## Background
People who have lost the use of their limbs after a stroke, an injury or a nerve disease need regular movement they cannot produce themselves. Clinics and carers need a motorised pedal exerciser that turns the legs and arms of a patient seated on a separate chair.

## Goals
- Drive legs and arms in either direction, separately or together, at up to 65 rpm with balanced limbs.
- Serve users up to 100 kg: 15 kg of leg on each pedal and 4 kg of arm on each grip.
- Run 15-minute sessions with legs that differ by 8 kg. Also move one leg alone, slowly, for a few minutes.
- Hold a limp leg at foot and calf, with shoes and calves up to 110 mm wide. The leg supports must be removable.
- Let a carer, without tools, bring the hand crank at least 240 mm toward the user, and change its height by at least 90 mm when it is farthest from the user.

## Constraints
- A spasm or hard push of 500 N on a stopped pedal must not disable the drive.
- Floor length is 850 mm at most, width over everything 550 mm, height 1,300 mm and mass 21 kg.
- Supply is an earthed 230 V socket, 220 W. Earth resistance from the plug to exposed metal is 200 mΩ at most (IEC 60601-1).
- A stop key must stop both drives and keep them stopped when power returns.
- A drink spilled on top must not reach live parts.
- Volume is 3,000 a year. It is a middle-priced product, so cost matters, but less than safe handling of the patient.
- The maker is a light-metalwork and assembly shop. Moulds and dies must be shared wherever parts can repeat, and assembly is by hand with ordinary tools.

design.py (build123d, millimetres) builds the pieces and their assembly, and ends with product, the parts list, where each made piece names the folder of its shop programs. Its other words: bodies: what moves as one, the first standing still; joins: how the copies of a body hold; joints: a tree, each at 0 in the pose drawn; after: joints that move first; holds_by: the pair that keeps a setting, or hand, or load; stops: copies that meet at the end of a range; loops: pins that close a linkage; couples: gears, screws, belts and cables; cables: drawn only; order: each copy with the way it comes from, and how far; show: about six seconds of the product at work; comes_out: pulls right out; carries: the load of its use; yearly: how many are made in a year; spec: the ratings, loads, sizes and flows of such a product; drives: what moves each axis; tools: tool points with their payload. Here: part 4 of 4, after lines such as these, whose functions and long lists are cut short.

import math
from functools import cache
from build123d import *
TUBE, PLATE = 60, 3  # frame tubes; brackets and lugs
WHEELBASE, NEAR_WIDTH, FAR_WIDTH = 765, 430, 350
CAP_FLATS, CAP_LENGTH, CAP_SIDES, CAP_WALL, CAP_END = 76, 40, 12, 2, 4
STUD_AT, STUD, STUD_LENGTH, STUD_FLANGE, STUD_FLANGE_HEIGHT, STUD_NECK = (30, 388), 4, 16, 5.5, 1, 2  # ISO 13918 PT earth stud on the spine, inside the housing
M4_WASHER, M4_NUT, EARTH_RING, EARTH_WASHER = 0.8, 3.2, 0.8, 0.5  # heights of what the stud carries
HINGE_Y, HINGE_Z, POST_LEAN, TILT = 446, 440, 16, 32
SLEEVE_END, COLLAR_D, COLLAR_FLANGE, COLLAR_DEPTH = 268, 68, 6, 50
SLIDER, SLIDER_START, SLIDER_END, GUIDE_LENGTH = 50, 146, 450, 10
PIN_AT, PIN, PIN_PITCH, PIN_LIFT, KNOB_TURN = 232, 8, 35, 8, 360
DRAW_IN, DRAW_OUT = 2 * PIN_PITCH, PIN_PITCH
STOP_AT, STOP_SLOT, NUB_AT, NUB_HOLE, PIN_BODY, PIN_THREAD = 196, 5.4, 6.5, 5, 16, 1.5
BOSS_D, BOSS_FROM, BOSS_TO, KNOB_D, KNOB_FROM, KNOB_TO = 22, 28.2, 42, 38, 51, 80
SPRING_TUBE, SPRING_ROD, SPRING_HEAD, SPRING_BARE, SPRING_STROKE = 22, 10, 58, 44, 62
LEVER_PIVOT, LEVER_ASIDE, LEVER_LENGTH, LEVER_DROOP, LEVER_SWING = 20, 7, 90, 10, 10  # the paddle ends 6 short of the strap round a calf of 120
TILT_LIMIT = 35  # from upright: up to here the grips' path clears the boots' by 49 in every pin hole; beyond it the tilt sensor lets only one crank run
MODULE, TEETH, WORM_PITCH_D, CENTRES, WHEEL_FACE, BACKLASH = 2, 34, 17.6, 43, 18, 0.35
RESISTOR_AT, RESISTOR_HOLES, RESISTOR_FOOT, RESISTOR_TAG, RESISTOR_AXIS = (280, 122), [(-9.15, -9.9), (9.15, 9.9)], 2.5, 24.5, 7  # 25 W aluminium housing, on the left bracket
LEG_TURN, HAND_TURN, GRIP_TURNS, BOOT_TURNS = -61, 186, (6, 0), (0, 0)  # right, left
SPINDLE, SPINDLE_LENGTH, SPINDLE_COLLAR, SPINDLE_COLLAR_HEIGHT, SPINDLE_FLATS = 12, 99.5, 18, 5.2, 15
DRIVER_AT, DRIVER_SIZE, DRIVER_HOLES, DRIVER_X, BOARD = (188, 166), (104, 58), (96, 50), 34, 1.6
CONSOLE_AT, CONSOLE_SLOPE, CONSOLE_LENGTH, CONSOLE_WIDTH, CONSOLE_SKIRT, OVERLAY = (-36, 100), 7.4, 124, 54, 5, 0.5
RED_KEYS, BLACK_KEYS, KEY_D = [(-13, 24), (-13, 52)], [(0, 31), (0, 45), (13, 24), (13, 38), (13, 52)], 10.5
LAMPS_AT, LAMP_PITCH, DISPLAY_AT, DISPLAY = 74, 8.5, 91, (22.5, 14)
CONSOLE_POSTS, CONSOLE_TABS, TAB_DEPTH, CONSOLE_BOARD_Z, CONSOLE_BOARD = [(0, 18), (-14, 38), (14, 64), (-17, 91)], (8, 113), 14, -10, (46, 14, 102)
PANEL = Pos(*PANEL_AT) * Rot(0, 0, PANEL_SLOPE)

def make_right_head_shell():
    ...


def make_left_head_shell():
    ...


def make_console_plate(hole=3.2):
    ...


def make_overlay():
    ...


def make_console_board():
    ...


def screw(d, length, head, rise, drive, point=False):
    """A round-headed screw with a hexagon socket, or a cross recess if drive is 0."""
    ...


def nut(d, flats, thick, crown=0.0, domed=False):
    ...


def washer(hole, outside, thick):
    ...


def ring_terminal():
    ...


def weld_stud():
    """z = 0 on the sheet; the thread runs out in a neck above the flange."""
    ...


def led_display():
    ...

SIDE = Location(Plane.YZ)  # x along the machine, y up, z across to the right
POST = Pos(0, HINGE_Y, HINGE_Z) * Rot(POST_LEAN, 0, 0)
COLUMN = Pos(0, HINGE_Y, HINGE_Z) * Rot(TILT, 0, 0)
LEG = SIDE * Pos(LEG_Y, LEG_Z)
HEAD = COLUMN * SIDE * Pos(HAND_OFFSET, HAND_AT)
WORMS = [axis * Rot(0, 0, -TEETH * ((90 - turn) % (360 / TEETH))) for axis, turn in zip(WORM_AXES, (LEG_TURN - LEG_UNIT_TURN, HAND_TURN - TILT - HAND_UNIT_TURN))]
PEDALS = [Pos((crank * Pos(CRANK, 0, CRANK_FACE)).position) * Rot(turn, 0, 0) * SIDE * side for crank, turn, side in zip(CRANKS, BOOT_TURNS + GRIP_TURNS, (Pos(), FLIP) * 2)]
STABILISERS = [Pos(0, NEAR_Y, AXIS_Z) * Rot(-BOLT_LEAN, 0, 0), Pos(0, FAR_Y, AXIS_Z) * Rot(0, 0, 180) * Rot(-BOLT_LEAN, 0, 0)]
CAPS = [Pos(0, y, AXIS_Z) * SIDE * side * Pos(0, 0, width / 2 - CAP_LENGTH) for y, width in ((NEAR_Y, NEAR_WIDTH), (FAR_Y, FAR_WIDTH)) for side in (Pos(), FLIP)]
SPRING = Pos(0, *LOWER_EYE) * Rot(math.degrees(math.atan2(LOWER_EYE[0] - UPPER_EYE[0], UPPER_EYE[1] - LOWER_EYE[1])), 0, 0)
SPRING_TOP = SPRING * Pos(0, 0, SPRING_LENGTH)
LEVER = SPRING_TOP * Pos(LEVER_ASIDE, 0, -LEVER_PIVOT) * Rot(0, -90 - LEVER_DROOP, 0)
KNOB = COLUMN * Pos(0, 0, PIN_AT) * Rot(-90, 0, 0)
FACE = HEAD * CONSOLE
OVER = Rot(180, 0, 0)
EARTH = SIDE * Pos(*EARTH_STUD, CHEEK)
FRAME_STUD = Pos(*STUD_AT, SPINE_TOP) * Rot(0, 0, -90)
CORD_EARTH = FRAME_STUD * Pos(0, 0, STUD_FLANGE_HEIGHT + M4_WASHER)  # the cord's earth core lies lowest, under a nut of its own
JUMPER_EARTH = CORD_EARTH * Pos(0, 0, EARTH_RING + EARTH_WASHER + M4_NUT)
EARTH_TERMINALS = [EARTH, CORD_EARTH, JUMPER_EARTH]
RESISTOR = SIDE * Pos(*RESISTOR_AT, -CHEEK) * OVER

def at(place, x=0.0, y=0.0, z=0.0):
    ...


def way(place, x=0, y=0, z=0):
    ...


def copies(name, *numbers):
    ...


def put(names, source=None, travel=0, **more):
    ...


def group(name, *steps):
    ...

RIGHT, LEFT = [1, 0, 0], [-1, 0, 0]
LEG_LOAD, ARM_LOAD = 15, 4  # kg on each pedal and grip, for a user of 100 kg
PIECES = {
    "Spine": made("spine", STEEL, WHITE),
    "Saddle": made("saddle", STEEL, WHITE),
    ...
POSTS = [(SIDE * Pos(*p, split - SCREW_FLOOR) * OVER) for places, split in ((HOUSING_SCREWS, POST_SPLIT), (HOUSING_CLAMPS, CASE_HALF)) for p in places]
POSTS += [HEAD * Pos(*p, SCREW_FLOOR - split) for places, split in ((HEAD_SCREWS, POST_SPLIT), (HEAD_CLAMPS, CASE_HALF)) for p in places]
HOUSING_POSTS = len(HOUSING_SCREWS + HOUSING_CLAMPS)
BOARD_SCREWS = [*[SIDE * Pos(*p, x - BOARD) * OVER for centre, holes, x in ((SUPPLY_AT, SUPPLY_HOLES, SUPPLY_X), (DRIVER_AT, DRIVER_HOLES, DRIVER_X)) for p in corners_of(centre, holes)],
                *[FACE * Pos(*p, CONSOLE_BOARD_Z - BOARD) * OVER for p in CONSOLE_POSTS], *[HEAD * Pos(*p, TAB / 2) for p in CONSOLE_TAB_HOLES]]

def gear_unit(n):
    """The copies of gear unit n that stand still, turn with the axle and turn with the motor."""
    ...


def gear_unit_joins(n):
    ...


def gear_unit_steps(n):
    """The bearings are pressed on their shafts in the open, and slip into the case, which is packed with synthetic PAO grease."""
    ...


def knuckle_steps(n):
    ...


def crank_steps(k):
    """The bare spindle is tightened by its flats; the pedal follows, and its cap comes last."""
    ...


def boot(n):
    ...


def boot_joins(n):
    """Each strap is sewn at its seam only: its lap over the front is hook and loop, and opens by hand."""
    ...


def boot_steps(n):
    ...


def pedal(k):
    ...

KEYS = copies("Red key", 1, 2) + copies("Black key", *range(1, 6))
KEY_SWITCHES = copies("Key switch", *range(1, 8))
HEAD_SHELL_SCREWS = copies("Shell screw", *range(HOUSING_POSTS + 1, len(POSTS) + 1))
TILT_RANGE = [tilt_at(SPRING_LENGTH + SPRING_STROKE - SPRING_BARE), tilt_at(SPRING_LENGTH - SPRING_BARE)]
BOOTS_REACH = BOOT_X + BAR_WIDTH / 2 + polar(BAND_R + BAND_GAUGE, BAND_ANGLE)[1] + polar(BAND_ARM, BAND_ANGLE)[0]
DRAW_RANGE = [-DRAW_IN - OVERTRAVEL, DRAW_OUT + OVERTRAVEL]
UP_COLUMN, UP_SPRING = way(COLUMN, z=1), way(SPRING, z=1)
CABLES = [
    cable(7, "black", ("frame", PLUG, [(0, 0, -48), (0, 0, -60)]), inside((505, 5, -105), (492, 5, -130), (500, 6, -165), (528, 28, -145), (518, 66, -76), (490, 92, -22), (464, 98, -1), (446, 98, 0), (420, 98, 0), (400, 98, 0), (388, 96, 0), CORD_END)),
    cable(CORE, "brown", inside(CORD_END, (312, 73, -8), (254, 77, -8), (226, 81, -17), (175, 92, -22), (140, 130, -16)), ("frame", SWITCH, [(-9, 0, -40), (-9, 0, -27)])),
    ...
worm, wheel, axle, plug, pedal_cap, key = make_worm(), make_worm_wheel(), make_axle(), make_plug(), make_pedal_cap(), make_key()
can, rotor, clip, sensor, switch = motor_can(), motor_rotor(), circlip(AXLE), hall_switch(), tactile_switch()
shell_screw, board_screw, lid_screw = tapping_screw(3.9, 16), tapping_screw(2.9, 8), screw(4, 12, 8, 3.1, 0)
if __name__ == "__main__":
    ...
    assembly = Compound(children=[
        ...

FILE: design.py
        *[RESISTOR * Pos(*hole, RESISTOR_FOOT) * screw(3, 6, 5.6, 2.4, 0) for hole in RESISTOR_HOLES],  # Resistor screw
        FRAME_STUD * weld_stud(),  # Earth stud-1
        FRAME_STUD * Pos(0, 0, STUD_FLANGE_HEIGHT) * washer(4.3, 9, M4_WASHER),  # Stud washer-1
        *[place * ring_terminal() for place in EARTH_TERMINALS],  # Earth terminal
        *[place * Pos(0, 0, EARTH_RING) * washer(4.3, 8, EARTH_WASHER) for place in EARTH_TERMINALS],  # Earth washer
        EARTH * Pos(0, 0, EARTH_RING + EARTH_WASHER) * lid_screw,  # Earth screw-1
        CORD_EARTH * Pos(0, 0, EARTH_RING + EARTH_WASHER) * nut(4, 7, M4_NUT),  # Stud nut-1
        EARTH * Pos(0, 0, -PLATE) * OVER * nut(4, 7, M4_NUT, 5),  # Earth nut-1

        JUMPER_EARTH * Pos(0, 0, EARTH_RING + EARTH_WASHER) * nut(4, 7, M4_NUT, 5),  # Earth nut-2
        HEAD * make_right_head_shell(),  # Right head shell-1
        HEAD * make_left_head_shell(),  # Left head shell-1
        FACE * make_console_plate(),  # Console plate-1
        FACE * Pos(0, 0, -OVERLAY) * make_overlay(),  # Overlay-1
        FACE * Pos(0, 0, CONSOLE_BOARD_Z - BOARD) * make_console_board(),  # Console board-1
        FACE * Pos(0, DISPLAY_AT, CONSOLE_BOARD_Z) * led_display(),  # Display-1
        *[FACE * Pos(*p, CONSOLE_BOARD_Z) * switch for p in RED_KEYS + BLACK_KEYS],  # Key switch
        *[FACE * Pos(*p, CONSOLE_BOARD_Z + 9.5) * key for p in RED_KEYS],  # Red key
        *[FACE * Pos(*p, CONSOLE_BOARD_Z + 9.5) * key for p in BLACK_KEYS],  # Black key
        *[place * shell_screw for place in POSTS],  # Shell screw
        *[place * board_screw for place in BOARD_SCREWS],  # Board screw
    ])

product = {
    "name": "Motorised arm and leg rehabilitation cycle",
    "yearly": 3000,
    "pieces": PIECES,
    "bodies": {
        "frame": ["Spine-1"],
        "column": ["Knuckle half-2", "Sleeve-1", "Spring lug-2", "Knob boss-1", "Collar-1", "Stop screw-1", "Knuckle bolt-2", "Dome nut-6", "Eye bolt-2", "Eye bush-2", "Eye nut-2", *copies("Tube washer", 3, 4), *copies("Knuckle screw", 3, 4)],
        "clamp": ["Pull pin body-1"],
        "knob": ["Pull pin knob-1"],
        "spring tube": ["Gas spring tube-1"],
        "spring rod": ["Gas spring rod-1", "Gas spring buffer-1"],
        "lever": ["Release lever-1", "Release grip-1"],
        "head": ["Sliding tube-1", "Tube guide-1", "Head bracket-1", "Head grommet-1", *gear_unit(2)[0], "Right head shell-1", "Left head shell-1", "Console plate-1", "Overlay-1", "Console board-1", "Display-1", *KEYS, *KEY_SWITCHES, *HEAD_SHELL_SCREWS, *copies("Board screw", *range(9, 15))],
        "leg crank": gear_unit(1)[1],
        "leg rotor": gear_unit(1)[2],
        "hand crank": gear_unit(2)[1],
        "hand rotor": gear_unit(2)[2],
        "right pedal": pedal(1) + boot(1),
        "left pedal": pedal(2) + boot(2),
        "right grip": pedal(3),
        "left grip": pedal(4),
    },
    "joins": [
        *[[a, b, "weld"] for a, b in (("Saddle-1", "Spine-1"), ("Saddle-2", "Spine-1"), ("Post-1", "Spine-1"), ("Spring lug-1", "Post-1"), ("Spring lug-2", "Sleeve-1"), ("Knob boss-1", "Sleeve-1"), ("Head bracket-1", "Sliding tube-1"))],  # MIG
        ["Earth stud-1", "Spine-1", "weld"],  # by capacitor discharge on the bare tube, and masked with a cap for the powder coat
        *[[f"End cap-{k}", "Near stabiliser-1" if k < 3 else "Far stabiliser-1", "press"] for k in range(1, 5)],
        ["Rocker switch-1", "Right housing shell-1", "snap"],  # it lies in the seam, and its wings grip both shells
        ["Tube guide-1", "Sliding tube-1", "snap"], ["Grommet-1", "Spine-1", "snap"], ["Post grommet-1", "Post-1", "snap"], ["Head grommet-1", "Head bracket-1", "snap"],
        ["Axle ring-1", "Right housing shell-1", "snap"], ["Axle ring-2", "Left housing shell-1", "snap"],
        ["Top panel-1", "Right housing shell-1", "glue"], ["Top panel-1", "Left housing shell-1", "glue"],  # peelable sealing tape
        ["Overlay-1", "Console plate-1", "glue"], ["Display-1", "Console board-1", "solder"],
        *[[switch, "Console board-1", "solder"] for switch in KEY_SWITCHES], *[[*pair, "press"] for pair in zip(KEYS, KEY_SWITCHES)],
        *gear_unit_joins(1), *gear_unit_joins(2), *boot_joins(1), *boot_joins(2),
        *[join for k in range(1, 5) for join in ([f"Pedal end-{k}", f"Pedal body-{k}", "press"], [f"Pedal cap-{k}", f"Pedal end-{k}", "press"], [f"Pedal strap-{k}", f"Pedal body-{k}", "snap"],
                                                  [f"Pedal bush-{2 * k - 1}", f"Pedal body-{k}", "press"], [f"Pedal bush-{2 * k}", f"Pedal end-{k}", "press"])],
    ],
    "joints": [
        # 14 to 60 degrees from upright: the gas spring's stroke gives both ends, and the loop limits its own swing
        {"name": "tilt", "type": "hinge", "on": "frame", "moves": "column", "at": at(COLUMN), "axis": RIGHT, "range": TILT_RANGE, "after": {"release": LEVER_SWING}, "holds_by": ["Gas spring rod-1", "Gas spring tube-1"]},
        {"name": "spring swing", "type": "hinge", "on": "frame", "moves": "spring tube", "at": at(SPRING), "axis": RIGHT},
        {"name": "spring stroke", "type": "slide", "on": "spring tube", "moves": "spring rod", "at": at(SPRING_TOP), "axis": UP_SPRING, "range": [-SPRING_BARE, SPRING_STROKE - SPRING_BARE]},
        # lever and pin are moved by hand, and return by the springs inside their units
        {"name": "release", "type": "hinge", "on": "spring rod", "moves": "lever", "at": at(LEVER), "axis": way(LEVER, y=-1), "range": [0, LEVER_SWING], "holds_by": "hand"},
        {"name": "pull pin", "type": "slide", "on": "clamp", "moves": "knob", "at": at(KNOB, z=BOSS_TO), "axis": way(KNOB, z=1), "range": [0, PIN_LIFT], "holds_by": "hand"},
        # the knob is backed off, pulled, let drop into another hole and screwed tight again
        {"name": "clamp", "type": "screw", "on": "column", "moves": "clamp", "at": at(KNOB, z=BOSS_TO), "axis": way(KNOB, z=1), "pitch": PIN_THREAD, "range": [0, round(360 * (BOSS_TO - SLIDER / 2) / PIN_THREAD)], "comes_out": True, "holds_by": ["Pull pin body-1", "Sliding tube-1"]},
        {"name": "telescope", "type": "slide", "on": "column", "moves": "head", "at": at(COLUMN, z=SLEEVE_END), "axis": UP_COLUMN, "range": DRAW_RANGE, "after": {"clamp": KNOB_TURN, "pull pin": PIN_LIFT}, "holds_by": ["Pull pin knob-1", "Sliding tube-1"]},
        {"name": "leg crank", "type": "hinge", "on": "frame", "moves": "leg crank", "at": at(LEG), "axis": RIGHT},
        {"name": "leg rotor", "type": "hinge", "on": "frame", "moves": "leg rotor", "at": at(WORMS[0]), "axis": way(WORMS[0], z=1)},
        {"name": "hand crank", "type": "hinge", "on": "head", "moves": "hand crank", "at": at(HEAD), "axis": RIGHT},
        {"name": "hand rotor", "type": "hinge", "on": "head", "moves": "hand rotor", "at": at(WORMS[1]), "axis": way(WORMS[1], z=1)},
        *[{"name": name, "type": "hinge", "on": crank, "moves": name, "at": at(place, z=SPINDLE_LENGTH / 2), "axis": RIGHT, "holds_by": "hand", "after": {crank: turn}}
          for name, crank, turn, place in zip(("right pedal", "left pedal", "right grip", "left grip"), ("leg crank", "leg crank", "hand crank", "hand crank"), (90 - LEG_TURN, -90 - LEG_TURN, 0, 0), PEDALS)],
    ],
    "loops": [{"between": ["spring rod", "column"], "at": at(SPRING_TOP), "axis": RIGHT}],
    "stops": [*[{"joint": "tilt", "at": end, "between": [stop, "Gas spring tube-1"]} for end, stop in zip(TILT_RANGE, ("Gas spring rod-1", "Gas spring buffer-1"))],
              *[{"joint": "telescope", "at": end, "between": pair} for end, pair in zip(DRAW_RANGE, (["Tube guide-1", "Knuckle half-2"], ["Stop screw-1", "Sliding tube-1"]))]],
    "couples": [{"follows": f"{limb} rotor", "drive": f"{limb} crank", "ratio": TEETH, "between": [f"Worm-{n}", f"Worm wheel-{n}"]} for n, limb in ((1, "leg"), (2, "hand"))],
    # 0.257 N m at the motor and 3.9 A, through 34 : 1 at 60%, give 1.35 N m an ampere; the motor stalls at 15.5 A. The driver allows the hand motor 6.5 A and the leg motor 12 A.
    # Two legs balance each other, and 11 kg of difference runs within the rating. One 15 kg leg and its boot take 14.3 N m at the top of their lift, up to 25 rpm, for some minutes.
    # The 6.5 degree worm can lock at rest, so the wheel's teeth bear a spasm or a hard push in full. The bridge brakes a descending limb to the set speed, with 2.3 A for one leg.
    # At rest the relay shorts the motor, and one leg sinks at 15 rpm at most
    "drives": [{"joint": f"{limb} crank", "by": [f"Motor-{n}", f"Motor rotor-{n}"], "rated": 5, "peak": peak, "speed": 459, "brake": False} for n, limb, peak in ((1, "leg", 16), (2, "hand", 8.8))],
    "tools": [{"on": f"Pedal body-{k}", "at": at(place, z=SPINDLE_LENGTH / 2), "payload_kg": LEG_LOAD if k < 3 else ARM_LOAD} for k, place in enumerate(PEDALS, 1)],
    # Mains, 230 V 1 A: plug, rocker in the live core on insulated receptacles, fused power supply.
    # Earth: the cord's core goes to the stud on the spine, to which post and saddles are welded, and the cross tubes are bolted on bare steel; a green and yellow jumper of 1 mm2 goes on to the right drive bracket.
    # 24 V, 7.8 A rated and held to 15 A in all, from the screw terminals of a 16.7 A supply: 2.5 mm2 cores to a Mega-Fit plug of 23 A on the driver board, 15 A fuse.
    # 5 V 0.5 A: converter on the driver board, for both boards and both Hall switches.
    # Leg motor, 3.9 A and 12 A peak: full bridge Q10, Q11, Q14, Q15, shunt R1 and relay K1, Mini-Fit plug of 13 A, red and black cores of AWG 16.
    # Hand motor, 3.9 A and 6.5 A peak: full bridge Q12, Q13, Q16, Q17, shunt R2 and relay K2, VH plug of 10 A, black cable of 2 x 1 mm2 up the column.
    # Brake resistor, 2.5 A in bursts and 11 W at most in the mean: switched by Q1 when braking lifts the rail to 25.4 V, two white cores.
    # Leg Hall switch: grey lead to the driver board. Hand Hall switch: grey lead to the console. Console: grey five-core cable up the column.
    # Tilt sensor: on the console board. Beyond TILT_LIMIT the leg drive is barred, and the hand drive starts only on a second press, which confirms that the boots are off.
    # Stop: the lower red key sets a latch on the console, and its own core disables both bridges and drops both relays, whatever the controllers do. That parts both motors from 24 V and shorts them.
    # A broken core or a return of the mains does the same, and only the upper red key clears the latch. The rocker cuts the mains.
    "cables": CABLES,
    "order": [
        put("Spine-1"), put("Earth stud-1", [0, 0, 1], 20), put("Saddle-1", [0, -1, 0], 40), put("Saddle-2", [0, 1, 0], 40), put("Post-1", way(POST, z=1), 50), put("Spring lug-1", way(POST, y=-1), 20),
        put(["Near stabiliser-1", "Far stabiliser-1"], RIGHT, 330),
        *[step for n, place in enumerate(STABILISERS) for step in (put(copies("Carriage bolt", 2 * n + 1, 2 * n + 2), way(place, z=-1), 80), put(copies("Saddle washer", 2 * n + 1, 2 * n + 2), way(place, z=1), 20), put(copies("Dome nut", 2 * n + 1, 2 * n + 2), way(place, z=1), 20))],
        *[put(f"End cap-{k + 1}", way(place, z=1), 45) for k, place in enumerate(CAPS)], put("Grommet-1", [0, 0, 1], 10), put("Post grommet-1", path=[way(POST, y=12), way(POST, z=-45)]),
        group("earthed bracket", put("Right drive bracket-1"), put("Earth terminal-1", RIGHT, 10), put("Earth washer-1", RIGHT, 10), put("Earth screw-1", RIGHT, 15), put("Earth nut-1", LEFT, 12)),
        group("leg drive", *gear_unit_steps(1), put("@earthed bracket", RIGHT, 70), put("Left drive bracket-1", LEFT, 70), put(copies("Case bolt", 1, 2), LEFT, 55), put(copies("Lock nut", 1, 2), RIGHT, 15),
              put("Brake resistor-1", LEFT, 20), put(copies("Resistor screw", 1, 2), LEFT, 20)),
        put("@leg drive", [0, 0, 1], 30), put(copies("Foot bolt", 1, 2, 3, 4), [0, 0, -1], 35), put(copies("Lock nut", 5, 6), path=[[0, 0, 12], [70, 0, 0]]), put(copies("Lock nut", 7, 8), path=[[0, 0, 12], [-70, 0, 0]]),
        *[put(name, [0, 0, 1], 20) for name in ("Stud washer-1", "Earth terminal-2", "Earth washer-2", "Stud nut-1", "Earth terminal-3", "Earth washer-3", "Earth nut-2")],
        *knuckle_steps(1),
        group("sleeve", put("Sleeve-1"), put("Spring lug-2", way(COLUMN, y=-1), 20), put("Knob boss-1", way(COLUMN, y=1), 20), *knuckle_steps(2)),
        put("@sleeve", LEFT, 90), put("Pivot pin-1", RIGHT, 55), put("Lock washer-1", RIGHT, 15), put("Pivot screw-1", RIGHT, 25), put("Washer-5", LEFT, 15), put("Disc spring-1", LEFT, 15), put("Pivot screw-2", LEFT, 25),
        group("slider", put("Sliding tube-1"), put("Head bracket-1", UP_COLUMN, 20), put("Head grommet-1", UP_COLUMN, 10), put("Collar-1", way(COLUMN, z=-1), 135), put("Tube guide-1", way(COLUMN, z=-1), 25)),
        put("@slider", UP_COLUMN, 135), put("Stop screw-1", way(COLUMN, y=-1), 35), put(["Pull pin body-1", "Pull pin knob-1"], way(COLUMN, y=1), 30),
        group("gas spring", put(["Gas spring tube-1", "Gas spring rod-1", "Gas spring buffer-1", "Release lever-1", "Release grip-1"]), put(copies("Eye bush", 1, 2), RIGHT, 25)),
        put("@gas spring", way(SPRING, y=-1), 30), put(copies("Eye bolt", 1, 2), LEFT, 40), put(copies("Eye nut", 1, 2), RIGHT, 15),
        group("hand drive", *gear_unit_steps(2)), put("@hand drive", UP_COLUMN, 45), put(copies("Case bolt", 3, 4), LEFT, 55), put(copies("Lock nut", 3, 4), RIGHT, 15),
        group("console board", put("Console board-1"), put([*KEY_SWITCHES, "Display-1"], way(FACE, z=1), 10), put(KEYS, way(FACE, z=1), 10)),
        group("console", put("Console plate-1"), put("Overlay-1", way(FACE, z=1), 10), put("@console board", way(FACE, z=-1), 25), put(copies("Board screw", 9, 10, 11, 12), way(FACE, z=-1), 15)),
        group("left head", put("Left head shell-1"), put("@console", RIGHT, 50), put(copies("Board screw", 13, 14), RIGHT, 35)),
        put("@left head", LEFT, 110), put("Right head shell-1", RIGHT, 100), put(HEAD_SHELL_SCREWS, RIGHT, 85),
        group("right housing", put("Right housing shell-1"), put("Axle ring-1", RIGHT, 15), put(["Power supply-1", "Driver board-1"], LEFT, 35), put(copies("Board screw", *range(1, 9)), LEFT, 45),
              put(["Rocker switch-1", "Rocker-1"], LEFT, 15), put("Cord guard-1", LEFT, 15)),
        put("@right housing", RIGHT, 120),
        group("left housing", put("Left housing shell-1"), put("Axle ring-2", LEFT, 15)),
        put("@left housing", LEFT, 100), put(copies("Shell screw", *range(1, HOUSING_POSTS + 1)), LEFT, 90), put("Top panel-1", way(SIDE * PANEL, y=1), 25), put("Mains plug-1", [0, 0, 1], 30),
        *[step for k in range(1, 5) for step in crank_steps(k)], *boot_steps(1), *boot_steps(2),
    ],
    "show": [
        {"move": {"clamp": KNOB_TURN}, "seconds": 0.3},
        {"move": {"release": LEVER_SWING, "pull pin": PIN_LIFT}, "seconds": 0.3},
        {"move": {"tilt": TILT_RANGE[0] + 1, "telescope": -DRAW_IN}, "seconds": 1},
        {"move": {"tilt": TILT_LIMIT - TILT - 1, "telescope": DRAW_OUT}, "seconds": 1.2},
        {"move": {"release": 0, "pull pin": 0}, "seconds": 0.3},
        {"move": {"clamp": 0}, "seconds": 0.3},
        {"move": {"leg crank": -720, "right pedal": 720, "left pedal": 720, "hand crank": -720, "right grip": 720, "left grip": 720}, "seconds": 3.6, "steady": True},
    ],
    "carries": [{"on": ["Pedal body-1", "Pedal body-2"], "newtons": 20 * LEG_LOAD}, {"on": ["Pedal body-3", "Pedal body-4"], "newtons": 20 * ARM_LOAD}],  # resting legs and arms; the chair carries the user
    # rated for sessions of 15 minutes; heat leaves through the walls and the frame, and air passes from the spine's holes to the gaps round the axle
    "spec": {"grams": 18300, "volts": 230, "watts": 220, "size": [round(2 * BOOTS_REACH), WHEELBASE + CAP_FLATS, 1030]},
}
